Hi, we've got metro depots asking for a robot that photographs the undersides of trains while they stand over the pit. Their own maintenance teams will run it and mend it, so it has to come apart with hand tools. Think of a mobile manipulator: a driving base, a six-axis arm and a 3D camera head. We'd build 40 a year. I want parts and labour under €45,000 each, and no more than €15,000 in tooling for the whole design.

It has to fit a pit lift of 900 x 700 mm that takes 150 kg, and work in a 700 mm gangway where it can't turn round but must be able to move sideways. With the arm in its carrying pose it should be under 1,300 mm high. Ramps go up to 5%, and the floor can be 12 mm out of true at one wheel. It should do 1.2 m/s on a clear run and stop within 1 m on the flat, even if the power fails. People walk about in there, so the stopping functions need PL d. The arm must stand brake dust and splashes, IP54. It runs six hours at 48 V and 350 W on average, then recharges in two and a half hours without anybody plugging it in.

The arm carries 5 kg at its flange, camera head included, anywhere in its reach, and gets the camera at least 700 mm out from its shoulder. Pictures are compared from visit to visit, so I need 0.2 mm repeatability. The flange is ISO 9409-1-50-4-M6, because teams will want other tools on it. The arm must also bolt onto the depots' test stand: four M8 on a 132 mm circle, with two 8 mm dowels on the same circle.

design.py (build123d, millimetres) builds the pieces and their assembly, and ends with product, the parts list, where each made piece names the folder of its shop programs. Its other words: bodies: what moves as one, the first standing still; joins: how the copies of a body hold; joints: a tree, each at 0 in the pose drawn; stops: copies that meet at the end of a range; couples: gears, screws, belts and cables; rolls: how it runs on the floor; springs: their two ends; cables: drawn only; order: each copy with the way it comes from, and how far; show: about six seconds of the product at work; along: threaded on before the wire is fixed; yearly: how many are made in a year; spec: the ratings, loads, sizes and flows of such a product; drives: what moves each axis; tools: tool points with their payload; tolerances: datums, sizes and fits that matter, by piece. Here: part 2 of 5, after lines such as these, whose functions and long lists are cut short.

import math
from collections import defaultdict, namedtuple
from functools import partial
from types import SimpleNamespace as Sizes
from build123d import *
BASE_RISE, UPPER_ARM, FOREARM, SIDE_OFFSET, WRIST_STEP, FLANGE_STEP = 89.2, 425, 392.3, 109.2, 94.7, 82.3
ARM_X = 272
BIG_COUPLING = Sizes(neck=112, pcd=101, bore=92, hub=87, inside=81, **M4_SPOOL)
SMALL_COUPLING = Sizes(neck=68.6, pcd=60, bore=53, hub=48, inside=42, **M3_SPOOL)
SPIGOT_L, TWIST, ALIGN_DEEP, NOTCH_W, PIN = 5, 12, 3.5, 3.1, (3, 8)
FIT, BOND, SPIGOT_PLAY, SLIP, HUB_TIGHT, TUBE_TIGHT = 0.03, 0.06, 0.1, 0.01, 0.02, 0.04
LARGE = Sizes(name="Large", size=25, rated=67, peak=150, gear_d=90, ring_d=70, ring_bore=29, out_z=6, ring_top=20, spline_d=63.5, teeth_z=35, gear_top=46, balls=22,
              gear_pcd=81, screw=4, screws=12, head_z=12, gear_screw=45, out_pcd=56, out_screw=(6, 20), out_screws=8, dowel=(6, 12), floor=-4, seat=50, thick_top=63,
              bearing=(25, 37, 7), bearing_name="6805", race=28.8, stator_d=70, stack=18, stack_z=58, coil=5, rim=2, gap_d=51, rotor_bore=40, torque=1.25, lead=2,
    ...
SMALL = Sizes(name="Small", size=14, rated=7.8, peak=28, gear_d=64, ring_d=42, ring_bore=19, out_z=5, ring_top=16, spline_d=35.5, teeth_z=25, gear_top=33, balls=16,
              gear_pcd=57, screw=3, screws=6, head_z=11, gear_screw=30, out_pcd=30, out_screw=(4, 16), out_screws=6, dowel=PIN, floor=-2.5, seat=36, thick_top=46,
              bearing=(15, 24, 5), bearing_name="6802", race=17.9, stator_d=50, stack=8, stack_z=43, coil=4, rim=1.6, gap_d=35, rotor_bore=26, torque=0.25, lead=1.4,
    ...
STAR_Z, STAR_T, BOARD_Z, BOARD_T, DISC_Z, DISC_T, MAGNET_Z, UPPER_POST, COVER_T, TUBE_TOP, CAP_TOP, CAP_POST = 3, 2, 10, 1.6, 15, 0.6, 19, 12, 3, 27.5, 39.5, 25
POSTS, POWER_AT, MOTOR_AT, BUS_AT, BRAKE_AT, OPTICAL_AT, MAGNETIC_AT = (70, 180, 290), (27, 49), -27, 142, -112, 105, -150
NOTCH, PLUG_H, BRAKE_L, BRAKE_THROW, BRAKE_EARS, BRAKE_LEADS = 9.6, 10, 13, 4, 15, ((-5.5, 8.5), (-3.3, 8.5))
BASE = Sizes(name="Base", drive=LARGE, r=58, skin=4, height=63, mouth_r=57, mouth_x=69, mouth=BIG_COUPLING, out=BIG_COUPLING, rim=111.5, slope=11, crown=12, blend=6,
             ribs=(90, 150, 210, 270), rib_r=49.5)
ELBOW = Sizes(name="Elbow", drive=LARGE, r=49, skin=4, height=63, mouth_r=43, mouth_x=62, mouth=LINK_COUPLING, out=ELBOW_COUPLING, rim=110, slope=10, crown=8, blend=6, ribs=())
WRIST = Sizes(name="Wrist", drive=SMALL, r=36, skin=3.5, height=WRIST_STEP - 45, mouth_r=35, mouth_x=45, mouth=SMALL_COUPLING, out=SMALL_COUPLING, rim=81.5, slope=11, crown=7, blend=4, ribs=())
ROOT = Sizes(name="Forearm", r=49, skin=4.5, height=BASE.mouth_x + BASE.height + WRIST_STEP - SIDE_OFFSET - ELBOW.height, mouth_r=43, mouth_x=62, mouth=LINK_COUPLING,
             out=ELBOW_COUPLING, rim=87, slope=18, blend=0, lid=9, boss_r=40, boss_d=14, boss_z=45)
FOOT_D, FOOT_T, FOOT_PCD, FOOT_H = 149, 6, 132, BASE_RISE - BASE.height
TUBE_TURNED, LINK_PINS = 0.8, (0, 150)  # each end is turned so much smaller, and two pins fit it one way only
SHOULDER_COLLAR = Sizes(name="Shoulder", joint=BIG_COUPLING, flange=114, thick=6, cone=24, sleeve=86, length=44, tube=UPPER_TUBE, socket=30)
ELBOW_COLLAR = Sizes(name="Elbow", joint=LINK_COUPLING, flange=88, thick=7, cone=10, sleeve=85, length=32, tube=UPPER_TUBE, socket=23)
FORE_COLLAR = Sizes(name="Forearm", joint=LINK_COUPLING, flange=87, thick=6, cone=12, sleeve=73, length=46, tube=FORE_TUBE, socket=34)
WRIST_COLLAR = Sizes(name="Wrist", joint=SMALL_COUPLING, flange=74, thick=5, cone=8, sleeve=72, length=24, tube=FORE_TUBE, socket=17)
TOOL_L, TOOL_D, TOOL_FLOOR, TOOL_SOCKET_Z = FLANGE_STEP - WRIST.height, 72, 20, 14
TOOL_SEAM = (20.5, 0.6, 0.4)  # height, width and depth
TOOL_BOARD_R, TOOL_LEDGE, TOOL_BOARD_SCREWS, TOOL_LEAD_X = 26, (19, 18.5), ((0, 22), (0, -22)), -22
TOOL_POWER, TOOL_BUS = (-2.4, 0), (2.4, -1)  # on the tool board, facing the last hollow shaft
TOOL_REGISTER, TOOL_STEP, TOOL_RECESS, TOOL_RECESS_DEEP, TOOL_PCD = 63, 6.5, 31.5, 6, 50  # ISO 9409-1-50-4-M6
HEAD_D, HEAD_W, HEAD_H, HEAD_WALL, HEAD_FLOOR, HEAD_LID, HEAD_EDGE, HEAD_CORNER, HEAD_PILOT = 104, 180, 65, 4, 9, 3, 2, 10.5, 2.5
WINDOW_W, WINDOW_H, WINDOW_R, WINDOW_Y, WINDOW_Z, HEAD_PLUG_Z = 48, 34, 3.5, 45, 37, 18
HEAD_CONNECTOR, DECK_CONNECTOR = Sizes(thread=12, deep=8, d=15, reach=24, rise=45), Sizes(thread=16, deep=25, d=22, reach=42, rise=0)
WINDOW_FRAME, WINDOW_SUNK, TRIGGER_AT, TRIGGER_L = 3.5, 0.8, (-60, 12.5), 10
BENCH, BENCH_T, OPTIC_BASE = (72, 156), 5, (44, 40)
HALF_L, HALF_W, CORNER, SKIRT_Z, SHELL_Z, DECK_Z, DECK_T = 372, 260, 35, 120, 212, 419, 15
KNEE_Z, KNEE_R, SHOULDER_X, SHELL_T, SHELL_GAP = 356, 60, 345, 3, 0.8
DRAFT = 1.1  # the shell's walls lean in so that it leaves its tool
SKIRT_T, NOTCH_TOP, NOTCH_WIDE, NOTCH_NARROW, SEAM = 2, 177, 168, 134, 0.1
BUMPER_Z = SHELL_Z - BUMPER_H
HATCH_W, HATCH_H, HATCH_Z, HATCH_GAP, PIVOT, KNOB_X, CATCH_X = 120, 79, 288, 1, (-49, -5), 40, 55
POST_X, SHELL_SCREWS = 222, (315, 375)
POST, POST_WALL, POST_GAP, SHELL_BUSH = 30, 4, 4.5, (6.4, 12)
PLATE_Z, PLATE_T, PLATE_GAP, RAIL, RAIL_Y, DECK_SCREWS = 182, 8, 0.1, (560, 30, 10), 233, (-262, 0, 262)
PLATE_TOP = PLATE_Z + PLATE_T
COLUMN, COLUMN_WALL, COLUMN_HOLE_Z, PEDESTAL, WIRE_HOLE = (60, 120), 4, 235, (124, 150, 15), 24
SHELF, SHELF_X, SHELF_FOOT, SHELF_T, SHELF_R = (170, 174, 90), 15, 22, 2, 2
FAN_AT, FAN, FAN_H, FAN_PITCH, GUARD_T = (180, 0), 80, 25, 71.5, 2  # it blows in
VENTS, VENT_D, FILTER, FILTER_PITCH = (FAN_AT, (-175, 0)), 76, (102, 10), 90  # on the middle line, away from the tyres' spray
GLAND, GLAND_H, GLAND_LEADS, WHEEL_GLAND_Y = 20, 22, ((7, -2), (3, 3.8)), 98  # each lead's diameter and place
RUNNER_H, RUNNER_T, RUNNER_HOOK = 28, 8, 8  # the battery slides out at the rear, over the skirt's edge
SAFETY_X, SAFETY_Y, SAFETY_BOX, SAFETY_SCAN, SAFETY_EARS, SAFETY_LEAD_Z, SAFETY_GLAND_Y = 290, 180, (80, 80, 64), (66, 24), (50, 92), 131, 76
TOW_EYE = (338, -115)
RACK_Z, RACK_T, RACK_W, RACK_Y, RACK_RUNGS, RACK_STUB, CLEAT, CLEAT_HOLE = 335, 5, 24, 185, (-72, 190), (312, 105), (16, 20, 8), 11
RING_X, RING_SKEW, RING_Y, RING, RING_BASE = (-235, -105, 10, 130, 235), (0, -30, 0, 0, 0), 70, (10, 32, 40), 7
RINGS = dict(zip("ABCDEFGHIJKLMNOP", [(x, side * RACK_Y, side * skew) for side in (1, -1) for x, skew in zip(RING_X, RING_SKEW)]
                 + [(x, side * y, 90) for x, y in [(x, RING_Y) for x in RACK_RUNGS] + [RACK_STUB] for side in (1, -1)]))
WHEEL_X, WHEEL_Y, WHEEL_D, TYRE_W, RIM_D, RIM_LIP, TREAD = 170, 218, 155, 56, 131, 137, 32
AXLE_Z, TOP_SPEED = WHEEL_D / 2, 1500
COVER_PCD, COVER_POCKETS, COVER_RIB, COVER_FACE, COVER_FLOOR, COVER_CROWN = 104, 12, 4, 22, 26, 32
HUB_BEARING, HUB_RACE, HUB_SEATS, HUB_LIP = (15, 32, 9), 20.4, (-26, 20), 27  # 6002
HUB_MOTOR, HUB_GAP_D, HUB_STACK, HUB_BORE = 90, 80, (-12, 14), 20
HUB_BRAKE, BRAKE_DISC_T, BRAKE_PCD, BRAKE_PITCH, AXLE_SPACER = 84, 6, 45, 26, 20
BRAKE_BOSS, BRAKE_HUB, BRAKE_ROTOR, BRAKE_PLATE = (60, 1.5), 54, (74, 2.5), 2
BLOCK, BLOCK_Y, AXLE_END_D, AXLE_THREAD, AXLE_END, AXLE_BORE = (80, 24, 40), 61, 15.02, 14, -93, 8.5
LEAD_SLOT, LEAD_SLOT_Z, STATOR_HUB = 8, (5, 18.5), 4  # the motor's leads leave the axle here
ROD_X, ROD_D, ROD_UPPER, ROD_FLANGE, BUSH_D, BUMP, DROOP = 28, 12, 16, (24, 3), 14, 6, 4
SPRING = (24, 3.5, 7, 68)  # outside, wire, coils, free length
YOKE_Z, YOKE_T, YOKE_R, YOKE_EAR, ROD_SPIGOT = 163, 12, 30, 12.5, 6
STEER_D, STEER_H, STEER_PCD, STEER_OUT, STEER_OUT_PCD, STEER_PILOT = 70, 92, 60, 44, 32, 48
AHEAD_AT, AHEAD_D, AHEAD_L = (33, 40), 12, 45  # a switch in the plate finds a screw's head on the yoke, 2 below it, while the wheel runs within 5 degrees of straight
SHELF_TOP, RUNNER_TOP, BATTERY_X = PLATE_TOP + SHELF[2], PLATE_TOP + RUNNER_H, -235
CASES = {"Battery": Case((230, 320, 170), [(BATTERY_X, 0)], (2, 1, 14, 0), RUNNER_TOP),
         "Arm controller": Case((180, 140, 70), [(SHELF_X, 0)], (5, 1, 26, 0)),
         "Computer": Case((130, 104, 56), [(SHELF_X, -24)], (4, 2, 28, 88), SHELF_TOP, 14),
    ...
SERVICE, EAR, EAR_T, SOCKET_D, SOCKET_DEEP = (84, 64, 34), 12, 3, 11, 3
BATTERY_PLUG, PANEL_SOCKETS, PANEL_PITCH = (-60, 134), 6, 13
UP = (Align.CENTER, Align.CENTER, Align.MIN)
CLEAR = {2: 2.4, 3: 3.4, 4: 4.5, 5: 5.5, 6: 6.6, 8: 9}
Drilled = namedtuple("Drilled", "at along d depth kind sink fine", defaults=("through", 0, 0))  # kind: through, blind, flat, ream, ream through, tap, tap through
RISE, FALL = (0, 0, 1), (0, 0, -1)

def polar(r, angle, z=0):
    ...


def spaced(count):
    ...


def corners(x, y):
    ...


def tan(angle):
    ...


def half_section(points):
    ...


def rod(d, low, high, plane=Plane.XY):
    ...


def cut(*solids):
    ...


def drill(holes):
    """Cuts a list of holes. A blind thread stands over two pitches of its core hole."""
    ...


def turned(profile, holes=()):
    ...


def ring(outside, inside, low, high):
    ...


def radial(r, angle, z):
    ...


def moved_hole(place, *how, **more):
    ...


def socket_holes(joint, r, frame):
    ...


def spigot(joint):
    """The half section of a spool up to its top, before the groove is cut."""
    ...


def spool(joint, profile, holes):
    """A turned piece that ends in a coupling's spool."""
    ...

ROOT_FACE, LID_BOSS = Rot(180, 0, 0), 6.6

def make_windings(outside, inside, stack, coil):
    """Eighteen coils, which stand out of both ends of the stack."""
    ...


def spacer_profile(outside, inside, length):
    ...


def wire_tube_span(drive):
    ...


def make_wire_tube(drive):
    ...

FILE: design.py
def make_small_wire_tube():
    return make_wire_tube(SMALL)


def make_tube_liner(drive):
    """Stands out of both ends of the tube, so that the wires touch no metal edge; the leads pass it with their plugs on."""
    low, high = wire_tube_span(drive)
    return ring(drive.tube_bore - BOND, drive.tube_bore - 2 * drive.liner, low - 1, high + 1)


def make_steady_inner(drive):
    return ring(drive.steady[0] + 2.2, drive.steady[0], 0, drive.steady[2])


def make_steady_outer(drive):
    bore, outside, width = drive.steady
    return turned([(bore / 2 + 1.2, 0), (outside / 2, 0, 0.2), (outside / 2, width, 0.2), (bore / 2 + 1.2, width)])


def make_board(drive):
    with BuildPart() as board:
        with BuildSketch():
            Circle(drive.board_r)
            Circle(drive.end_d / 2 + 2.8, mode=Mode.SUBTRACT)
            with Locations((drive.lead_r - 3, 0)):
                RectangleRounded(drive.board_r, NOTCH, 2, align=(Align.MIN, Align.CENTER), mode=Mode.SUBTRACT)  # the wires pass here
            with Locations(*[polar(drive.post_r, a) for a in POSTS]):
                Circle(1.6, mode=Mode.SUBTRACT)
            for kind, angle in (("power", POWER_AT[0]), ("power", POWER_AT[1]), ("motor", MOTOR_AT)):
                with Locations(Rot(0, 0, angle) * Pos(drive.plug_r, 0)):
                    with GridLocations(drive.plugs[kind][1], 1, drive.plugs[kind][0], 1):
                        Circle(drive.pin_holes[kind] / 2, mode=Mode.SUBTRACT)
        extrude(amount=BOARD_T)
    return board.part


def make_large_joint_board():
    return make_board(LARGE)


def make_small_joint_board():
    return make_board(SMALL)


def make_connector(poles, pitch, width):
    """A keyed plug latched in its socket."""
    with BuildPart() as connector:
        Box(poles * pitch + 1, width, 6, align=UP)
        Box(poles * pitch, width - 1, PLUG_H, align=UP)
        with Locations((0, 0, PLUG_H)):
            with GridLocations(pitch, 1, poles, 1):
                Box(pitch - 0.5, width - 2, 2, mode=Mode.SUBTRACT)
    return connector.part


def steady_seat(drive):
    return [Drilled((0, 0, COVER_T), FALL, drive.steady[1] + FIT, COVER_T, "ream through", drive.steady[1] + 0.6)]


def make_cover_plate(drive):
    with BuildPart() as plate:
        with BuildSketch():
            Circle(drive.disc_r + 2)
            for a in POSTS:
                SlotCenterPoint(polar(drive.post_r / 2, a)[:2], polar(drive.post_r, a)[:2], 7.6)
            with Locations(*[polar(drive.post_r, a) for a in POSTS]):
                Circle(CLEAR[3] / 2, mode=Mode.SUBTRACT)
        extrude(amount=COVER_T)
        drill(steady_seat(drive))
    return plate.part


def make_large_cover_plate():
    return make_cover_plate(LARGE)


def make_small_cover_plate():
    return make_cover_plate(SMALL)


# ---------------------------------------------------------------- foot, links and tool flange
def foot_profile():
    joint, face = BIG_COUPLING, FOOT_H - BIG_COUPLING.face
    return [(WIRE_HOLE, 0), (FOOT_D / 2, 0, 0.3), (FOOT_D / 2, FOOT_T, 1.5), (BASE.r, FOOT_T), (BASE.r, face, 0.5), (joint.bore / 2, face, 0.4), (joint.bore / 2, FOOT_T + 2), (WIRE_HOLE, FOOT_T + 2)]


FOOT_BOLTS, FOOT_DOWELS = [polar(FOOT_PCD / 2, a)[:2] for a in spaced(4)], [(0, FOOT_PCD / 2), (0, -FOOT_PCD / 2)]


def foot_holes():
    return ([Drilled((x, y, FOOT_T), FALL, 8.5, FOOT_T) for x, y in FOOT_BOLTS] + [Drilled((x, y, FOOT_T), FALL, 8.05, FOOT_T, "ream through") for x, y in FOOT_DOWELS]
            + socket_holes(BIG_COUPLING, BASE.r, Pos(0, 0, FOOT_H)))


def make_arm_foot():
    return turned(foot_profile(), foot_holes())


def collar_profile(collar):
    joint, (d, wall), seat = collar.joint, collar.tube, collar.length - collar.socket
    way, bore = min(d - 2 * wall, joint.inside) / 2, (d - TUBE_TURNED + BOND) / 2
    inside = [(way, 2), (joint.inside / 2, 2)] if way < joint.inside / 2 else []
    return spigot(joint) + [(collar.flange / 2, joint.top), (collar.flange / 2, collar.thick), (collar.sleeve / 2, collar.cone), (collar.sleeve / 2, collar.length, 0.8),
                            (bore, collar.length, 0.5), (bore, seat), (way, seat)] + inside


def link_pins(collar):
    return [radial(collar.sleeve / 2, a, collar.length - collar.socket / 2) for a in LINK_PINS]


def collar_holes(collar):
    return [moved_hole(p, PIN[0], (collar.sleeve - collar.tube[0]) / 2 + 1, "ream through") for p in link_pins(collar)]


def make_shoulder_collar():
    return spool(SHOULDER_COLLAR.joint, collar_profile(SHOULDER_COLLAR), collar_holes(SHOULDER_COLLAR))


def make_elbow_collar():
    return spool(ELBOW_COLLAR.joint, collar_profile(ELBOW_COLLAR), collar_holes(ELBOW_COLLAR))


def make_forearm_collar():
    return spool(FORE_COLLAR.joint, collar_profile(FORE_COLLAR), collar_holes(FORE_COLLAR))


def make_wrist_collar():
    return spool(WRIST_COLLAR.joint, collar_profile(WRIST_COLLAR), collar_holes(WRIST_COLLAR))


UPPER_LINK = Sizes(name="Upper arm", near=SHOULDER_COLLAR, far=ELBOW_COLLAR, span=UPPER_ARM - BASE.mouth_x - ELBOW.mouth_x)
FORE_LINK = Sizes(name="Forearm", near=FORE_COLLAR, far=WRIST_COLLAR, span=FOREARM - ROOT.mouth_x - WRIST.mouth_x)


def link_profile(link):
    """Heights count from the near collar's face."""
    (d, wall), near, far = link.near.tube, link.near.length + 0.2, link.span - link.far.length - 0.2
    low, high, seat = link.near.length - link.near.socket, link.span - link.far.length + link.far.socket, (d - TUBE_TURNED) / 2
    return [(d / 2 - wall, low), (seat, low, 0.5), (seat, near), (d / 2, near), (d / 2, far), (seat, far), (seat, high, 0.5), (d / 2 - wall, high)]


def link_holes(link):
    """The link is bonded in a jig that keeps its two joints' axes parallel; there each pin's hole is drilled and reamed through collar and tube together."""
    return [moved_hole(end * p * Pos(0, 0, (collar.tube[0] - collar.sleeve) / 2), PIN[0], collar.tube[1] + 0.5, "ream through")
            for collar, end in ((link.near, Location()), (link.far, Pos(0, 0, link.span) * ROOT_FACE)) for p in link_pins(collar)]


def make_upper_arm_tube():
    return turned(link_profile(UPPER_LINK), link_holes(UPPER_LINK))


def make_forearm_tube():
    return turned(link_profile(FORE_LINK), link_holes(FORE_LINK))


WRAP_D, TIE_W = 12, 5


def make_cable_tie(tube):
    """A strap round the link, with an eye for the wrapped cable."""
    with BuildPart() as tie:
        with BuildSketch():
            Circle(tube[0] / 2 + 1.2)
            with Locations((tube[0] / 2 + WRAP_D / 2 + 3, 0)):
                Circle(WRAP_D / 2 + 2.4)
                Circle(WRAP_D / 2 + 0.8, mode=Mode.SUBTRACT)
            Circle(tube[0] / 2, mode=Mode.SUBTRACT)
        extrude(amount=TIE_W / 2, both=True)
    return tie.part


def tool_profile():
    joint = SMALL_COUPLING
    return [(joint.bore / 2, joint.face, 0.4), (TOOL_D / 2, joint.face, 0.5), (TOOL_D / 2, TOOL_L - TOOL_STEP, 1), (TOOL_REGISTER / 2 - 0.01, TOOL_L - TOOL_STEP),
            (TOOL_REGISTER / 2 - 0.01, TOOL_L, 0.5), (TOOL_RECESS / 2, TOOL_L, 0.5), (TOOL_RECESS / 2, TOOL_L - TOOL_RECESS_DEEP), (0, TOOL_L - TOOL_RECESS_DEEP),
            (0, TOOL_FLOOR), (TOOL_LEDGE[0], TOOL_FLOOR), TOOL_LEDGE, (joint.bore / 2, TOOL_LEDGE[1])]


TOOL_BOLTS = [polar(TOOL_PCD / 2, a)[:2] for a in spaced(4)]
TOOL_SOCKET = Plane((-TOOL_D / 2, 0, TOOL_SOCKET_Z), z_dir=(-1, 0, 0)).location


def tool_face_holes():
    """The four threads end in flat floors, which keep the tool board's room under them closed."""
    return [Drilled((x, y, TOOL_L), FALL, 6, 11, "tap") for x, y in TOOL_BOLTS] + [Drilled((TOOL_PCD / 2, 0, TOOL_L), FALL, 6, 6.5, "ream")]


def tool_holes():
    return ([Drilled((x, y, TOOL_LEDGE[1]), RISE, 3, 7.5, "tap") for x, y in TOOL_BOARD_SCREWS]
            + [moved_hole(TOOL_SOCKET, 8, (TOOL_D - SMALL_COUPLING.bore) / 2 + 1, "tap through", fine=1)] + socket_holes(SMALL_COUPLING, TOOL_D / 2, ROOT_FACE))


def make_tool_flange():
    with BuildPart() as flange:
        revolve(half_section(tool_profile()), Axis.Z)
        z, width, deep = TOOL_SEAM
        cut(rod(TOOL_D + 1, z, z + width) - rod(TOOL_D - 2 * deep, z, z + width))
        drill(tool_face_holes() + tool_holes())
    return flange.part


def make_tool_socket():
    """IEC 61076-2-104, M8 x 1, under its screw cap."""
    return turned([(0, -8), (4, -8), (4, 0), (5, 0), (5, 2), (4, 2), (4, 2.6), (4.8, 2.6), (4.8, 8, 0.8), (0, 8)])


def make_tool_board():
    """It gives the socket a fused 24 V and its inputs and outputs, and ends the arm's bus."""
    with BuildPart() as board:
        with BuildSketch():
            Circle(TOOL_BOARD_R)
            with Locations(*TOOL_BOARD_SCREWS):
                Circle(1.6, mode=Mode.SUBTRACT)
            with Locations(TOOL_POWER):
                with GridLocations(1, SMALL.plugs["power"][1], 1, 2):
                    Circle(SMALL.pin_holes["power"] / 2, mode=Mode.SUBTRACT)
        extrude(amount=BOARD_T)
    return board.part


# ---------------------------------------------------------------- camera head
HEAD_TOP = HEAD_H - HEAD_LID
LID_SCREWS = corners(HEAD_D / 2 - 4.3, HEAD_W / 2 - 4.3)
BENCH_SCREWS = corners(BENCH[0] / 2 - 7.5, BENCH[1] / 2 - 7.5)
OPTIC_X = -8
OPTIC_SCREWS = [(x, y) for x in (-14, 14) for y in (-8, 8)]


def head_holes():
    return {"top": [Drilled((x, y, HEAD_TOP), FALL, 3, 7, "tap") for x, y in LID_SCREWS],
            "bottom": [Drilled((x, y, 0), RISE, 4, HEAD_FLOOR, "tap through") for x, y in BENCH_SCREWS]
            + [Drilled((x, y, HEAD_PILOT), RISE, CLEAR[6], HEAD_FLOOR - HEAD_PILOT) for x, y in TOOL_BOLTS] + [Drilled((TOOL_PCD / 2, 0, HEAD_PILOT), RISE, 6.05, HEAD_FLOOR - HEAD_PILOT, "ream through")],
            "front": [Drilled((HEAD_D / 2, 0, HEAD_PLUG_Z), (-1, 0, 0), HEAD_CONNECTOR.thread + 0.2, HEAD_WALL),
                      Drilled((HEAD_D / 2, *TRIGGER_AT), (-1, 0, 0), 5, HEAD_WALL, "tap through", fine=0.5)]}


def make_head_body():
    with BuildPart() as body:
        with BuildSketch():
            RectangleRounded(HEAD_D, HEAD_W, HEAD_EDGE)
        extrude(amount=HEAD_TOP)
        with BuildSketch(Plane.XY.offset(HEAD_FLOOR)):
            RectangleRounded(HEAD_D - 2 * HEAD_WALL, HEAD_W - 2 * HEAD_WALL, HEAD_CORNER)
        extrude(amount=HEAD_H, mode=Mode.SUBTRACT)
        for margin, deep in ((WINDOW_FRAME, WINDOW_SUNK), (0, HEAD_WALL)):
            with BuildSketch(Plane.YZ.offset(HEAD_D / 2)):
                with Locations((WINDOW_Y, WINDOW_Z), (-WINDOW_Y, WINDOW_Z)):
                    RectangleRounded(WINDOW_W + 2 * margin, WINDOW_H + 2 * margin, WINDOW_R + margin)
            extrude(amount=-deep, mode=Mode.SUBTRACT)
        cut(rod(TOOL_REGISTER + FIT, 0, HEAD_PILOT))
        drill(sum(head_holes().values(), []))
    return body.part


def head_lid_holes():
    return [Drilled((x, y, HEAD_LID), FALL, CLEAR[3], HEAD_LID, sink=6.72) for x, y in LID_SCREWS]


def make_head_lid():
    with BuildPart() as lid:
        with BuildSketch():
            RectangleRounded(HEAD_D, HEAD_W, HEAD_EDGE)
        extrude(amount=HEAD_LID)
        drill(head_lid_holes())
    return lid.part


def make_window():
    with BuildPart() as glass:
        Box(WINDOW_W + 8, WINDOW_H + 8, 2, align=UP)
    return glass.part


def bench_holes():
    return [Drilled((OPTIC_X + x, side * WINDOW_Y + y, 0), RISE, CLEAR[3], BENCH_T, sink=6.9) for x, y in OPTIC_SCREWS for side in (1, -1)]


def make_optical_bench():
    with BuildPart() as bench:
        with BuildSketch():
            RectangleRounded(*BENCH, 4)
            with Locations((6, 0)):
                RectangleRounded(BENCH[0], 50, 5, mode=Mode.SUBTRACT)  # clears the flange's screws
            with Locations(*BENCH_SCREWS):
                Circle(CLEAR[4] / 2, mode=Mode.SUBTRACT)
        extrude(amount=BENCH_T)
        drill(bench_holes())
    return bench.part


def optic_threads():
    return [Drilled((x, y, 0), RISE, 3, 6, "tap") for x, y in OPTIC_SCREWS]


def make_optic(lens):
    axis = WINDOW_Z - HEAD_FLOOR - BENCH_T
    with BuildPart() as optic:
        Box(*OPTIC_BASE, 2 * axis - 3, align=UP)
        chamfer(optic.edges().filter_by(Axis.X), 2)
        for d, end in ((lens - 5, 6), (lens, 29)):
            add(rod(d, 0 if d < lens else 6, end, Plane((OPTIC_BASE[0] / 2, 0, axis), z_dir=(1, 0, 0))))
        cut(rod(lens - 5, 27, 29, Plane((OPTIC_BASE[0] / 2, 0, axis), z_dir=(1, 0, 0))))
        drill(optic_threads())
    return optic.part


def make_trigger_connector():
    return turned([(0, -5), (2.5, -5), (2.5, 0), (3.5, 0), (3.5, 2), (3, 2), (3, TRIGGER_L, 0.5), (0, TRIGGER_L)])


def outlet(plug):
    return Plane(Pos(0, 0, 3.5 + plug.d / 2) * Rot(0, 90 - plug.rise, 0))


def make_angled_connector(plug):
    """A bulkhead connector; the cable leaves toward +x."""
    with BuildPart() as connector:
        add(rod(plug.thread, -plug.deep, 0))
        with BuildSketch():
            RegularPolygon(plug.d / 2, 6, major_radius=False)
        extrude(amount=3)
        add(rod(plug.d - 1, 3, plug.d + 4 - plug.rise / 15))
        add(rod(plug.d - 2.5, 0, plug.reach, outlet(plug)))
        add(rod(plug.d, plug.reach - 9, plug.reach - 2, outlet(plug)))
    return connector.part


# ---------------------------------------------------------------- wheel: z points outboard along the axle
def make_tyre():
    with BuildPart() as tyre:
        revolve(half_section([(RIM_D / 2, -TYRE_W / 2 + 2), (RIM_LIP / 2, -TYRE_W / 2 + 2), (RIM_LIP / 2, -TYRE_W / 2), (WHEEL_D / 2, -TYRE_W / 2, 3), (WHEEL_D / 2, TYRE_W / 2, 3),
                              (RIM_LIP / 2, TYRE_W / 2), (RIM_LIP / 2, COVER_FACE), (RIM_D / 2, COVER_FACE)]), Axis.Z)
        cut(*[rod(WHEEL_D + 2, z - 1.3, z + 1.3) - rod(WHEEL_D - 5, z - 1.3, z + 1.3) for z in (-TYRE_W / 6, TYRE_W / 6)])
        for row in (-1, 0, 1):  # three staggered rows of blocks
            with Locations((0, 0, row * TYRE_W / 3)):
                with PolarLocations(WHEEL_D / 2, TREAD, start_angle=(0.5 * abs(row) + 0.25) * 360 / TREAD):
                    Box(5, 4, TYRE_W / 3 + 0.5, mode=Mode.SUBTRACT)
    return tyre.part


HUB_SEAT_R = (HUB_BEARING[1] - HUB_TIGHT) / 2  # the outer rings turn, so they are the tight ones


def rim_profile():
    low, seat, motor = -TYRE_W / 2, HUB_SEATS[0], (HUB_MOTOR + BOND) / 2
    return [(HUB_LIP / 2, low), (RIM_LIP / 2 - 0.1, low, 0.5), (RIM_LIP / 2 - 0.1, low + 2), (RIM_D / 2 - FIT, low + 2), (RIM_D / 2 - FIT, COVER_FACE, 1), (motor, COVER_FACE, 0.5), (motor, HUB_STACK[0]),
            (motor - 2, HUB_STACK[0]), (motor - 2, seat + HUB_BEARING[2]), (HUB_SEAT_R, seat + HUB_BEARING[2], 0.4), (HUB_SEAT_R, seat), (HUB_LIP / 2, seat)]


COVER_SCREWS = [polar(COVER_PCD / 2, k * 60)[:2] for k in range(6)]
DISC_SCREWS = [polar(BRAKE_PCD / 2, a)[:2] for a in spaced(4)]
RIM_FLOOR = HUB_SEATS[0] + HUB_BEARING[2]


def rim_holes():
    return [Drilled((x, y, COVER_FACE), FALL, 4, 9.5, "tap") for x, y in COVER_SCREWS] + [Drilled((x, y, RIM_FLOOR), FALL, CLEAR[4], RIM_FLOOR + TYRE_W / 2, sink=9.4) for x, y in DISC_SCREWS]


def make_wheel_rim():
    return turned(rim_profile(), rim_holes())


def cover_profile():
    seat, pilot = HUB_SEATS[1], (HUB_MOTOR + BOND - FIT) / 2
    return [(HUB_SEAT_R, seat, 0.4), (pilot, seat, 0.5), (pilot, COVER_FACE), (RIM_LIP / 2 - 0.1, COVER_FACE), (RIM_LIP / 2 - 0.1, COVER_CROWN - 3, 1), (64, COVER_CROWN - 3), (22, COVER_CROWN),
            (HUB_LIP / 2, COVER_CROWN, 0.4), (HUB_LIP / 2, seat + HUB_BEARING[2]), (HUB_SEAT_R, seat + HUB_BEARING[2])]


def cover_pocket():
    """One of the hollows between the ribs."""
    half = lambda x: x * tan(180 / COVER_POCKETS) - COVER_RIB / 2
    with BuildSketch() as pocket:
        Polygon((22, -half(22)), (61, -half(61)), (61, half(61)), (22, half(22)), align=None)
        fillet(pocket.vertices(), 3.2)
    return pocket.face()


def cover_holes():
    return [Drilled((x, y, COVER_FLOOR), FALL, CLEAR[4], COVER_FLOOR - COVER_FACE) for x, y in COVER_SCREWS]


def make_wheel_cover():
    with BuildPart() as cover:
        revolve(half_section(cover_profile()), Axis.Z)
        extrude([Rot(0, 0, k * 360 / COVER_POCKETS) * Pos(0, 0, COVER_FLOOR) * cover_pocket() for k in range(COVER_POCKETS)], amount=10, mode=Mode.SUBTRACT)
        drill(cover_holes())
    return cover.part


def make_hub_plug():
    r = (HUB_LIP - BOND) / 2
    return turned([(0, COVER_CROWN), (r - 2, COVER_CROWN), (r - 2, COVER_CROWN - 2.4), (r, COVER_CROWN - 2.4, 0.4), (r, COVER_CROWN), (15, COVER_CROWN), (14, COVER_CROWN + 1.4), (0, COVER_CROWN + 2.2)])


BLOCK_FACE, BLOCK_BACK = -BLOCK_Y + BLOCK[1] / 2, -BLOCK_Y - BLOCK[1] / 2
AXLE_FLAT, AXLE_SEAT = (BLOCK_BACK + 6, BLOCK_FACE - 6), HUB_BEARING[0] - 0.01
AXLE_SEATS = ((BLOCK_BACK + 5, RIM_FLOOR), (HUB_SEATS[1] - 0.2, HUB_SEATS[1] + HUB_BEARING[2]))  # the nut clamps the inboard bearing, the outboard one floats
AXLE_FLAT_R = HUB_BEARING[0] / 2 - 1


def axle_profile():
    seat, bore, end, stator, collar = AXLE_SEAT / 2, AXLE_BORE / 2, AXLE_THREAD / 2, (HUB_BORE - BOND) / 2, HUB_STACK[0]
    (start, inboard), (outboard, tip) = AXLE_SEATS
    return [(bore, AXLE_END, 0.5), (end, AXLE_END, 1), (end, start - 0.5), (seat, start), (seat, inboard), (10, inboard), (10, collar - 3), (12, collar - 3),
            (12, collar), (stator, collar), (stator, outboard, 0.4), (seat, outboard), (seat, tip, 0.5), (bore, tip)]


def make_wheel_axle():
    with BuildPart() as axle:
        revolve(half_section(axle_profile()), Axis.Z)
        cut(Solid.make_box(AXLE_SEAT, 3, AXLE_FLAT[1] - AXLE_FLAT[0], Plane((-AXLE_SEAT / 2, AXLE_FLAT_R, AXLE_FLAT[0]))))
        with BuildSketch(Plane.XZ):
            with Locations((0, sum(LEAD_SLOT_Z) / 2)):
                SlotOverall(LEAD_SLOT_Z[1] - LEAD_SLOT_Z[0], LEAD_SLOT, rotation=90)
        extrude(amount=-HUB_BORE, mode=Mode.SUBTRACT)
    return axle.part


def axle_spacer_profile():
    return spacer_profile(AXLE_SPACER, HUB_BEARING[0] + 0.1, HUB_SEATS[0] - BLOCK_FACE)


def make_axle_spacer():
    return turned(axle_spacer_profile())


def make_hub_stator():
    low, high = HUB_STACK
    return turned([(HUB_BORE / 2, low), (HUB_GAP_D / 2 - 0.5, low), (HUB_GAP_D / 2 - 0.5, high), (25, high), (25, STATOR_HUB), (HUB_BORE / 2, STATOR_HUB)])


def make_hub_windings():
    return make_windings(HUB_GAP_D - 4, 52, HUB_STACK[1] - HUB_STACK[0], 4)


def make_hub_magnets():
    with BuildPart() as magnets:
        add(rod(HUB_MOTOR, *HUB_STACK) - rod(HUB_GAP_D, *HUB_STACK))
        with PolarLocations(HUB_GAP_D / 2, 20):
            Box(4, 0.6, 4 * HUB_STACK[1], mode=Mode.SUBTRACT)
    return magnets.part


BRAKE_BORE = AXLE_SPACER + 2


def disc_threads():
    return [Drilled((x, y, -TYRE_W / 2), FALL, 4, BRAKE_DISC_T, "tap through") for x, y in DISC_SCREWS]


def brake_threads():
    return [Drilled((x, y, BLOCK_FACE), RISE, 4, 8, "tap") for x, y in corners(BRAKE_PITCH / 2, BRAKE_PITCH / 2)]


def make_wheel_brake_disc():
    """The rotor is lined on both faces and floats on the splines of its hub, so no thrust reaches the wheel's bearings."""
    low, high, (d, thick) = -TYRE_W / 2 - BRAKE_DISC_T, -TYRE_W / 2, BRAKE_ROTOR
    return turned([(BRAKE_BORE / 2, low), (d / 2, low), (d / 2, low + thick), (BRAKE_HUB / 2, low + thick), (BRAKE_HUB / 2, high), (BRAKE_BORE / 2, high)], disc_threads())


def make_wheel_brake():
    """Magnet, armature and counter plate, drawn released. Its springs clamp the rotor with 220 N, at a mean radius of 33."""
    (boss, step), (d, thick), r = BRAKE_BOSS, BRAKE_ROTOR, HUB_BRAKE / 2
    armature = -TYRE_W / 2 - BRAKE_DISC_T - 0.15
    plate = armature + thick + 0.3
    return turned([(BRAKE_BORE / 2, BLOCK_FACE), (boss / 2, BLOCK_FACE), (boss / 2, BLOCK_FACE + step), (r, BLOCK_FACE + step, 1), (r, plate + BRAKE_PLATE), (BRAKE_HUB / 2 + 1, plate + BRAKE_PLATE),
                   (BRAKE_HUB / 2 + 1, plate), (d / 2 + 1, plate), (d / 2 + 1, armature), (BRAKE_BORE / 2, armature)], brake_threads())


# ---------------------------------------------------------------- suspension and steering: origin on the kingpin at axle height, y inboard
WHEEL_AXIS = Rot(90, 0, 0)
ROD_LOW, ROD_STOP, ROD_SEAT = -BLOCK[2] / 2 - DROOP, BLOCK[2] / 2 + BUMP, YOKE_Z - AXLE_Z
SPRING_L = ROD_SEAT - ROD_FLANGE[1] - BLOCK[2] / 2


def block_holes():
    back = BLOCK_Y + BLOCK[1] / 2
    return {"back": [Drilled((0, back, 0), (0, -1, 0), AXLE_END_D, BLOCK[1], "ream through", AXLE_END_D + 0.8)]
            + [Drilled((x, back, z), (0, -1, 0), CLEAR[4], BLOCK[1]) for x, z in corners(BRAKE_PITCH / 2, BRAKE_PITCH / 2)],
            "top": [Drilled((x, BLOCK_Y, BLOCK[2] / 2), FALL, BUSH_D, BLOCK[2], "ream through", BUSH_D + 0.8) for x in (ROD_X, -ROD_X)]
            + [Drilled((0, BLOCK_Y, BLOCK[2] / 2), FALL, 6, (BLOCK[2] - AXLE_END_D) / 2 + 1, "tap through")]}


def make_axle_block():
    with BuildPart() as block:
        with Locations((0, BLOCK_Y)):
            Box(*BLOCK)
        chamfer(block.edges().filter_by(Axis.Z), 2)
        drill(sum(block_holes().values(), []))
    return block.part


def make_guide_bush():
    return turned([(ROD_D / 2 + 0.01, -BLOCK[2] / 2), (BUSH_D / 2 + 0.01, -BLOCK[2] / 2, 0.3), (BUSH_D / 2 + 0.01, BLOCK[2] / 2), (ROD_D / 2 + 0.01, BLOCK[2] / 2)])


def rod_profile():
    r, flange, under, top = (ROD_D - FIT) / 2, ROD_FLANGE[0] / 2, ROD_SEAT - ROD_FLANGE[1], ROD_SEAT + ROD_SPIGOT - 0.5
    return [(0, ROD_LOW), (r, ROD_LOW, 0.5), (r, ROD_STOP), (ROD_UPPER / 2, ROD_STOP), (ROD_UPPER / 2, under), (flange, under), (flange, ROD_SEAT, 0.3), (r, ROD_SEAT), (r, top, 0.5), (0, top)]


def rod_holes():
    return [Drilled((0, 0, ROD_LOW), RISE, 6, 13, "tap"), Drilled((0, 0, ROD_SEAT + ROD_SPIGOT - 0.5), FALL, 6, 13, "tap")]


def make_guide_rod():
    return turned(rod_profile(), rod_holes())


def make_suspension_spring():
    return ring(SPRING[0], SPRING[0] - 2 * SPRING[1], 0, SPRING_L)


YOKE_SCREWS = [polar(STEER_OUT_PCD / 2, a)[:2] for a in spaced(6)]


def yoke_outline():
    with BuildSketch() as outline:
        Polygon((-YOKE_R, -YOKE_R), (YOKE_R, -YOKE_R), (ROD_X + YOKE_EAR, BLOCK_Y - 20), (ROD_X + YOKE_EAR, BLOCK_Y + YOKE_EAR), (-ROD_X - YOKE_EAR, BLOCK_Y + YOKE_EAR), (-ROD_X - YOKE_EAR, BLOCK_Y - 20), align=None)
        fillet(outline.vertices(), YOKE_EAR)
    return outline.face()


def yoke_holes():
    return {"bottom": [Drilled((x, y, 0), RISE, 8, 4.5, "flat") for x, y in YOKE_SCREWS] + [Drilled((x, y, 4.5), RISE, CLEAR[4], YOKE_T - 4.5) for x, y in YOKE_SCREWS]
            + [Drilled((x, BLOCK_Y, 0), RISE, ROD_D, ROD_SPIGOT, "flat") for x in (ROD_X, -ROD_X)] + [Drilled((0, 0, 0), RISE, 16, YOKE_T, "ream through")],
            "top": [Drilled((x, BLOCK_Y, YOKE_T), FALL, CLEAR[6], YOKE_T - ROD_SPIGOT, sink=13.44) for x in (ROD_X, -ROD_X)]
            + [Drilled((side * AHEAD_AT[0], AHEAD_AT[1], YOKE_T), FALL, 5, YOKE_T, "tap through") for side in (1, -1)]}


def make_steering_yoke():
    with BuildPart() as yoke:
        extrude(yoke_outline(), amount=YOKE_T, dir=RISE)
        drill(sum(yoke_holes().values(), []))
    return yoke.part


STEER_FACE = YOKE_Z + YOKE_T - PLATE_TOP
STEER_SCREWS = [polar(STEER_PCD / 2, a)[:2] for a in spaced(6)]


def steering_threads():
    return [Drilled((x, y, 0), RISE, 4, 9, "tap") for x, y in STEER_SCREWS]


def steering_output_threads():
    return [Drilled((x, y, STEER_FACE), RISE, 4, 10, "tap") for x, y in YOKE_SCREWS]


def make_steering_actuator():
    r, out = STEER_D / 2, STEER_OUT / 2 + 0.1
    return turned([(0, 14), (out, 14), (out, -4), (STEER_PILOT / 2 - 0.15, -4, 0.4), (STEER_PILOT / 2 - 0.15, 0), (r, 0), (r, 30), (r - 2, 32), (r - 2, 70), (r, 72), (r, STEER_H, 3), (0, STEER_H)], steering_threads())


def make_ahead_switch():
    return turned([(0, 0), (AHEAD_D / 2, 0, 0.5), (AHEAD_D / 2, AHEAD_L - 8), (AHEAD_D / 2 - 1, AHEAD_L - 8), (AHEAD_D / 2 - 1, AHEAD_L, 1), (0, AHEAD_L)])


def make_steering_output():
    return turned([(0, STEER_FACE - 4), (8 - FIT / 2, STEER_FACE - 4, 0.5), (8 - FIT / 2, STEER_FACE), (STEER_OUT / 2, STEER_FACE, 0.5), (STEER_OUT / 2, 13.9), (0, 13.9)], steering_output_threads())


# ---------------------------------------------------------------- frame
KINGPINS = {"front right": (WHEEL_X, -WHEEL_Y), "rear right": (-WHEEL_X, -WHEEL_Y), "front left": (WHEEL_X, WHEEL_Y), "rear left": (-WHEEL_X, WHEEL_Y)}
HALF_TURN = (Location(), Rot(0, 0, 180))
SIDE = Pos(0, -HALF_W, SHELL_Z) * Rot(90 - DRAFT, 0, 0)  # on the shell's outer skin, z outward
END = Rot(0, 0, 90) * Pos(0, -HALF_L, SHELL_Z) * Rot(90 - DRAFT, 0, 0)


def case_screws(size):
    x, y = size[0] / 2 + EAR / 2, size[1] / 2 - 10
    return corners(x, y) if size[1] > 100 else [(x, 0), (-x, 0)]


def case_places(name):
    return [Pos(x, y, CASES[name].level) for x, y in CASES[name].places]


def screws_on(height):
    """The screws of all cases that stand at that height."""
    return [tuple((place * Pos(p)).position)[:2] for name, case in CASES.items() if case.level == height for place in case_places(name) for p in case_screws(case.size)]


SHELF_SCREWS = [(SHELF_X + x, y) for x, y in corners(SHELF[0] / 2 - 12, SHELF[1] / 2 + SHELF_FOOT - 8)]
FAN_SCREWS = [(FAN_AT[0] + x, FAN_AT[1] + y) for x, y in corners(FAN_PITCH / 2, FAN_PITCH / 2)]
FILTER_SCREWS = [(x + dx, y + dy) for x, y in VENTS for dx, dy in corners(FILTER_PITCH / 2, FILTER_PITCH / 2)]

SAFETY_PLACES = [Rot(0, 0, 90 * k) * Pos(SAFETY_Y if k % 2 else SAFETY_X, 0) for k in range(4)]  # front, left, rear, right
SAFETY_SCREWS = [tuple((place * Pos(p)).position)[:2] for place in SAFETY_PLACES for p in corners(SAFETY_EARS[0] / 2, SAFETY_EARS[1] / 2)]
GLANDS = [Pos(p) for p in corners(WHEEL_X, WHEEL_GLAND_Y)] + [place * Pos(0, SAFETY_GLAND_Y) * HALF_TURN[k // 2] for k, place in enumerate(SAFETY_PLACES)]
AHEAD_SWITCHES = {name: (x + math.copysign(AHEAD_AT[0], x), y - math.copysign(AHEAD_AT[1], y)) for name, (x, y) in KINGPINS.items()}
TOW_EYES = [TOW_EYE, (-TOW_EYE[0], -TOW_EYE[1])]


def plate_holes():
    tapped = lambda d, spots: [Drilled((x, y, PLATE_T), FALL, d, PLATE_T, "tap through") for x, y in spots]
    return (tapped(4, screws_on(PLATE_TOP) + SHELF_SCREWS + FAN_SCREWS + FILTER_SCREWS + SAFETY_SCREWS) + tapped(GLAND, [tuple(p.position)[:2] for p in GLANDS]) + tapped(10, TOW_EYES)
            + [hole._replace(fine=1) for hole in tapped(AHEAD_D, AHEAD_SWITCHES.values())]
            + [Drilled((x + dx, y + dy, PLATE_T), FALL, CLEAR[4], PLATE_T) for x, y in KINGPINS.values() for dx, dy in STEER_SCREWS])


def plate_outline():
    inset = SKIRT_T + PLATE_GAP
    with BuildSketch() as outline:
        RectangleRounded(2 * (HALF_L - inset), 2 * (HALF_W - inset), CORNER - inset)
        with Locations(*KINGPINS.values()):
            Circle(STEER_PILOT / 2, mode=Mode.SUBTRACT)
        with Locations(*VENTS):
            Circle(VENT_D / 2, mode=Mode.SUBTRACT)
        with Locations((ARM_X, 0)):
            Circle(5, mode=Mode.SUBTRACT)  # drains the column before it is coated
    return outline.face()


def make_chassis_plate():
    with BuildPart() as plate:
        extrude(plate_outline(), amount=PLATE_T, dir=RISE)
        drill(plate_holes())
    return plate.part


def make_gland(leads):
    """Its insert grips each lead."""
    with BuildPart() as gland:
        with BuildSketch():
            RegularPolygon(12, 6, major_radius=False)
        extrude(amount=-GLAND_H + 6)
        revolve(half_section([(0, -GLAND_H), (11.5, -GLAND_H, 3), (11.5, 0), (GLAND / 2, 0), (GLAND / 2, PLATE_T), (7.5, PLATE_T), (7.5, -8), (0, -8)]), Axis.Z)
        cut(*[Pos(x, 0) * rod(d + 0.2, -GLAND_H, 0) for d, x in leads])
    return gland.part


def make_air_filter():
    """Louvres over a mat, changed from below."""
    side, thick = FILTER
    with BuildPart() as holder:
        with BuildSketch():
            RectangleRounded(side, side, 5)
        extrude(amount=thick)
        with Locations((0, 0, thick)):
            with GridLocations(10, 1, 8, 1):
                Box(6, VENT_D, 8, mode=Mode.SUBTRACT)
            with GridLocations(FILTER_PITCH, FILTER_PITCH, 2, 2):
                CounterBoreHole(CLEAR[4] / 2, 4, thick - EAR_T)
        cut(*[Pos(x, y) * rod(CLEAR[4] + 1, 0, 2) for x, y in corners(FAN_PITCH / 2, FAN_PITCH / 2)])  # room for the tips of the fan's screws
    return holder.part


def make_tow_eye():
    """DIN 580 M10."""
    with BuildPart() as eye:
        revolve(half_section([(0, -17), (5, -17, 0.9), (5, 0), (12.5, 0), (12.5, 3.6), (2.8, 8), (0, 8)]), Axis.Z)
        with Locations((0, 0, 22.5)):
            Torus(17.5, 5, rotation=(90, 0, 0))
    return eye.part


def make_safety_scanner():
    """It hangs from its base; z points down."""
    with BuildPart() as scanner:
        Box(*SAFETY_BOX, align=UP)
        fillet(scanner.edges().filter_by(Axis.Z), 8)
        Box(SAFETY_EARS[0] + EAR, SAFETY_EARS[1] + EAR, EAR_T, align=UP)
        with GridLocations(*SAFETY_EARS, 2, 2):
            Hole(CLEAR[4] / 2)
        add(Pos(0, 0, SAFETY_BOX[2]) * Solid.make_cone(SAFETY_SCAN[0] / 2 - 4, SAFETY_SCAN[0] / 2, SAFETY_SCAN[1]))  # the window
    return scanner.part


RUNNER_L = CASES["Battery"].size[0] + 2 * EAR
BATTERY_SCREWS = case_screws(CASES["Battery"].size)[1:3]


def runner_outline():
    """The battery's front ear slides under the hook, and a screw holds its rear ear."""
    end, lip = RUNNER_L / 2, RUNNER_H + EAR_T + 0.3
    with BuildSketch() as outline:
        Polygon((-end - 3, 0), (end + 6, 0), (end + 6, lip + 6), (end - RUNNER_HOOK, lip + 6), (end - RUNNER_HOOK, lip + 2), (end - RUNNER_HOOK + 3, lip), (end + 0.3, lip), (end + 0.3, RUNNER_H),
                (-end, RUNNER_H), (-end - 3, RUNNER_H - 2), align=None)
    return outline.face()


def runner_holes():
    return [Drilled((BATTERY_SCREWS[0][0], RUNNER_H, RUNNER_T / 2), (0, -1, 0), 4, 9, "tap")]


def make_battery_runner():
    with BuildPart() as runner:
        extrude(runner_outline(), amount=RUNNER_T, dir=RISE)
        drill(runner_holes())
    return runner.part


def wheel_notch(x):
    flare = (NOTCH_WIDE - NOTCH_NARROW) / 2 / (NOTCH_TOP - SKIRT_Z)
    return [(x - NOTCH_WIDE / 2 - flare, SKIRT_Z - 1), (x + NOTCH_WIDE / 2 + flare, SKIRT_Z - 1), (x + NOTCH_NARROW / 2, NOTCH_TOP), (x - NOTCH_NARROW / 2, NOTCH_TOP)]


EDGE_LEAD_D, EDGE_LEAD_Z = 6, BUMPER_Z + 6


def make_skirt():
    """Half the way round; the two halves are welded and dressed over a wheel on each side."""
    with BuildPart() as skirt:
        with BuildSketch(Plane.XY.offset(SKIRT_Z)):
            RectangleRounded(2 * HALF_L, 2 * HALF_W, CORNER)
            RectangleRounded(2 * (HALF_L - SKIRT_T), 2 * (HALF_W - SKIRT_T), CORNER - SKIRT_T, mode=Mode.SUBTRACT)
            Polygon((SEAM / 2 - WHEEL_X, -300), (400, -300), (400, 300), (SEAM / 2 + WHEEL_X, 300), (SEAM / 2 + WHEEL_X, 0), (SEAM / 2 - WHEEL_X, 0), align=None, mode=Mode.INTERSECT)
        extrude(amount=SHELL_Z - SKIRT_Z)
        with BuildSketch(Plane.XZ):
            for x in (WHEEL_X, -WHEEL_X):
                Polygon(*wheel_notch(x), align=None)
        extrude(amount=300, both=True, mode=Mode.SUBTRACT)
        cut(rod(EDGE_LEAD_D, HALF_L - 5, HALF_L, Plane((0, 0, EDGE_LEAD_Z), z_dir=(1, 0, 0))))
    return skirt.part


def box_section(w, h, wall):
    with BuildSketch() as section:
        RectangleRounded(w, h, 1.6 * wall)
        RectangleRounded(w - 2 * wall, h - 2 * wall, 0.6 * wall, mode=Mode.SUBTRACT)
    return section.face()


POST_PLACE = SIDE * Pos(0, 0, -SHELL_T - POST_GAP - POST / 2) * Rot(-90, 0, 0)  # the posts lean with the shell
POST_ENDS = [(z - POST_PLACE.position.Z) / math.cos(math.radians(DRAFT)) for z in (PLATE_TOP, DECK_Z - RAIL[2])]


def post_holes():
    return [Drilled((0, -POST / 2, z - SHELL_Z), (0, 1, 0), 4, POST_WALL, "tap through") for z in SHELL_SCREWS]


def make_frame_post():
    with BuildPart() as post:
        extrude(Pos(0, 0, POST_ENDS[0] - 5) * box_section(POST, POST, POST_WALL), amount=POST_ENDS[1] - POST_ENDS[0] + 10, dir=RISE)
        for end, keep in zip(POST_ENDS, (Keep.TOP, Keep.BOTTOM)):
            split(bisect_by=Plane(Pos(0, 0, end) * Rot(DRAFT, 0, 0)), keep=keep)
        drill(post_holes())
    return post.part


def rail_holes():
    return [Drilled((x, 0, RAIL[2]), FALL, 6, RAIL[2], "tap through") for x in DECK_SCREWS]


def make_top_rail():
    with BuildPart() as rail:
        Box(*RAIL, align=UP)
        drill(rail_holes())
    return rail.part


COLUMN_H = DECK_Z - PEDESTAL[2] - PLATE_TOP


def column_holes():
    return ([Drilled((-COLUMN[0] / 2, 0, COLUMN_HOLE_Z - PLATE_TOP), (1, 0, 0), GLAND, COLUMN_WALL, "tap through")]
            + [Drilled((COLUMN[0] / 2, y, HATCH_Z - PLATE_TOP), (-1, 0, 0), 4, COLUMN_WALL, "tap through") for y, _ in case_screws(SERVICE)])


def make_pedestal_column():
    with BuildPart() as column:
        extrude(box_section(*COLUMN, COLUMN_WALL), amount=COLUMN_H, dir=RISE)
        drill(column_holes())
    return column.part


def pedestal_holes():
    return [Drilled((x, y, PEDESTAL[2]), FALL, 8, PEDESTAL[2], "tap through") for x, y in FOOT_BOLTS]


def pedestal_outline():
    with BuildSketch() as outline:
        RectangleRounded(*PEDESTAL[:2], 10)
        Circle(WIRE_HOLE / 2, mode=Mode.SUBTRACT)
    return outline.face()


def make_pedestal_plate():
    with BuildPart() as plate:
        extrude(pedestal_outline(), amount=PEDESTAL[2], dir=RISE)
        drill(pedestal_holes())
    return plate.part


CLEAT_Y = HALF_W - (RACK_Z - SHELL_Z) * tan(DRAFT) - (SHELL_T + POST_GAP + POST) / math.cos(math.radians(DRAFT))  # the posts' inner faces
RACK_SCREW_Y = CLEAT_Y - CLEAT_HOLE
RACK_SCREWS = corners(POST_X, RACK_SCREW_Y)


def cleat_holes():
    return [Drilled((0, CLEAT_HOLE, CLEAT[2]), FALL, 5, CLEAT[2], "tap through")]


def make_rack_cleat():
    with BuildPart() as cleat:
        Box(*CLEAT, align=(Align.CENTER, Align.MIN, Align.MIN))
        drill(cleat_holes())
    return cleat.part


def make_harness_rack():
    with BuildPart() as rack:
        with BuildSketch() as ladder:
            with GridLocations(1, 2 * RACK_Y, 1, 2):
                Rectangle(2 * RING_X[-1] + RACK_W, RACK_W)
            with Locations(*[(x, 0) for x in RACK_RUNGS]):
                Rectangle(RACK_W, 2 * RACK_Y)
            with Locations(*[(RACK_RUNGS[1], side * RACK_STUB[1]) for side in (1, -1)]):
                Rectangle(RACK_STUB[0] - RACK_RUNGS[1] + RACK_W / 2, RACK_W, align=(Align.MIN, Align.CENTER))
            with Locations(*corners(POST_X, RACK_SCREW_Y - 8)):
                Rectangle(CLEAT[0], 30)  # ears
            fillet(ladder.vertices(), 5)
            with Locations(*RACK_SCREWS, *[place[:2] for place in RINGS.values()]):
                Circle(CLEAR[5] / 2, mode=Mode.SUBTRACT)
        extrude(amount=RACK_T)
    return rack.part


def make_cable_holder(opening, base, wall):
    """A loop on a base; the leads are pressed in through the slit in its top."""
    length, width, height = opening
    with BuildPart() as holder:
        with BuildSketch(Plane.YZ):
            with Locations((0, base[1] + height / 2)):
                RectangleRounded(width + 2 * wall, height + 2 * wall, 2 + wall)
                RectangleRounded(width, height, 2, mode=Mode.SUBTRACT)
                Rectangle(1, height, align=(Align.CENTER, Align.MIN), mode=Mode.SUBTRACT)
        extrude(amount=length / 2, both=True)
        Box(base[0], width + 4, base[1], align=UP)
        if opening is RING:
            drill(ring_thread())
    return holder.part


def ring_thread():
    return [Drilled((0, 0, 0), RISE, 5, RING_BASE, "tap through")]


def shelf_holes():
    return [Drilled((x - SHELF_X, y, SHELF[2]), FALL, 5.4, SHELF_T) for x, y in screws_on(SHELF_TOP)]


def make_computer_shelf():
    leg, toe, low, high = (SHELF[1] - SHELF_T) / 2, SHELF[1] / 2 + SHELF_FOOT, SHELF_T / 2, SHELF[2] - SHELF_T / 2
    with BuildPart() as shelf:
        with BuildSketch(Plane.YZ):
            with BuildLine():
                FilletPolyline((-toe, low), (-leg, low), (-leg, high), (leg, high), (leg, low), (toe, low), radius=SHELF_R + SHELF_T / 2)
            trace(line_width=SHELF_T)
        extrude(amount=SHELF[0] / 2, both=True)
        drill(shelf_holes() + [Drilled((x - SHELF_X, y, SHELF_T), FALL, CLEAR[5], SHELF_T) for x, y in SHELF_SCREWS])
    return shelf.part


def socket_place(name, column, row=0):
    """The floor of a socket, with z out of it: on the case's top, but on the battery's left side and at the open end of the shelf for the arm controller."""
    (length, width, height), (columns, rows, pitch, row_pitch) = CASES[name].size, CASES[name].sockets
    field = {"Battery": Plane((BATTERY_PLUG[0], width / 2, BATTERY_PLUG[1]), x_dir=(1, 0, 0), z_dir=(0, 1, 0)),
             "Arm controller": Plane((length / 2, 0, COLUMN_HOLE_Z - PLATE_TOP), x_dir=(0, 1, 0), z_dir=(1, 0, 0))}.get(name, Plane.XY.offset(height))
    return field.location * Pos((column - (columns - 1) / 2) * pitch, (row - (rows - 1) / 2) * row_pitch, -SOCKET_DEEP)


def eared_box(size):
    length, width, height = size
    with BuildPart() as box:
        Box(length, width, height, align=UP)
        chamfer(box.edges().filter_by(Axis.Z), 2)
        Box(length + 2 * EAR, width - 6, EAR_T, align=UP)
        with Locations(*case_screws(size)):
            Hole(CLEAR[5] / 2)
    return box.part


def make_case(name):
    """A bought unit in its case, with ears for screws, cooling fins and its sockets."""
    (length, width, height), _, (columns, rows, _, _), _, fins = CASES[name]
    with BuildPart() as case:
        add(eared_box(CASES[name].size))
        if fins:
            with Locations((0, 0, height)):
                with GridLocations(length / (fins + 1), 1, fins, 1):
                    Box(3, width - 30, 8, mode=Mode.SUBTRACT)
        if name == "Battery":
            with Locations((-length / 2, 0, height / 2)):
                Box(50, 110, 30, mode=Mode.SUBTRACT)
                Box(14, 110, 12, align=(Align.MIN, Align.CENTER, Align.MIN))  # the handle, in its recess
        cut(*[socket_place(name, column, row) * rod(SOCKET_D, 0, SOCKET_DEEP) for column in range(columns) for row in range(rows)])
    return case.part


def make_fan_guard():
    with BuildPart() as guard:
        with BuildSketch():
            for r in (35, 27, 19, 11):
                Circle(r + 0.8)
                Circle(r - 0.8, mode=Mode.SUBTRACT)
            with PolarLocations(0, 2, start_angle=45, angular_range=180):
                Rectangle(FAN_PITCH * math.sqrt(2), 2)
            with GridLocations(FAN_PITCH, FAN_PITCH, 2, 2):
                Circle(4.2)
                Circle(CLEAR[4] / 2, mode=Mode.SUBTRACT)
        extrude(amount=GUARD_T)
    return guard.part


def panel_socket(k):
    """In the panel's upper edge."""
    return Plane(((k - (PANEL_SOCKETS - 1) / 2) * PANEL_PITCH, SERVICE[1] / 2 - SOCKET_DEEP, SERVICE[2] / 2), z_dir=(0, 1, 0)).location


def make_service_panel():
    face = SERVICE[2]
    with BuildPart() as panel:
        add(eared_box(SERVICE))
        with Locations((-29, 0, face)):
            Box(18, 44, 4, align=UP)
            Box(12, 7, 12, align=UP)  # the breaker's lever
        add([Pos(-7, 20) * rod(12, face, face + 5), Pos(-7, 0) * rod(16, face, face + 6)])  # reset button, and the key that lets the wheel brakes go
        for x, y, d in ((22, 10, 26), (-7, -20, 14)):  # sockets for charging by hand, and for 24 V from outside to the brakes
            add(Pos(x, y) * (rod(d, face, face + 6) - rod(d - 7, face, face + 6)))
        with Locations((22, -20, face)):
            Box(15, 11, 16, mode=Mode.SUBTRACT)
        cut(*[panel_socket(k) * rod(SOCKET_D, 0, SOCKET_DEEP) for k in range(PANEL_SOCKETS)])
    return panel.part


def make_fan():
    with BuildPart() as fan:
        with BuildSketch():
            RectangleRounded(FAN, FAN, 4)
            Circle(FAN / 2 - 2, mode=Mode.SUBTRACT)
            with GridLocations(FAN_PITCH, FAN_PITCH, 2, 2):
                Circle(CLEAR[4] / 2, mode=Mode.SUBTRACT)
        extrude(amount=FAN_H)
        add(rod(32, 2, FAN_H))
        with Locations((0, 0, FAN_H - 1)):
            with PolarLocations(26.5, 4):
                Box(25, 3, 2)
        with Locations((0, 0, 12)):
            with PolarLocations(25, 7):
                Box(21, 15, 1.2, rotation=(40, 0, 0))
    return fan.part


# ---------------------------------------------------------------- shell and deck
def end_x(z):
    return HALF_L - (z - SHELL_Z) * tan(DRAFT)


def side_view(inset, low, high):
    """The shell from the side: upright ends, a round knee and sloping shoulders."""
    lean = (end_x(KNEE_Z) - SHOULDER_X) / (DECK_Z - KNEE_Z)
    upright, sloping = inset * math.hypot(1, tan(DRAFT)), inset * math.hypot(1, lean)
    knee = KNEE_Z - (sloping - upright) / (lean - tan(DRAFT))
    right = [(end_x(low) - upright, low), (end_x(knee) - upright, knee), (end_x(KNEE_Z) - lean * (high - KNEE_Z) - sloping, high)]
    with BuildSketch(Plane.XZ) as view:
        Polygon(*right, *[(-x, z) for x, z in right[::-1]], align=None)
        fillet([v for v in view.vertices() if abs(v.Y - knee) < 0.01], KNEE_R - inset)
    return view.sketch.face()
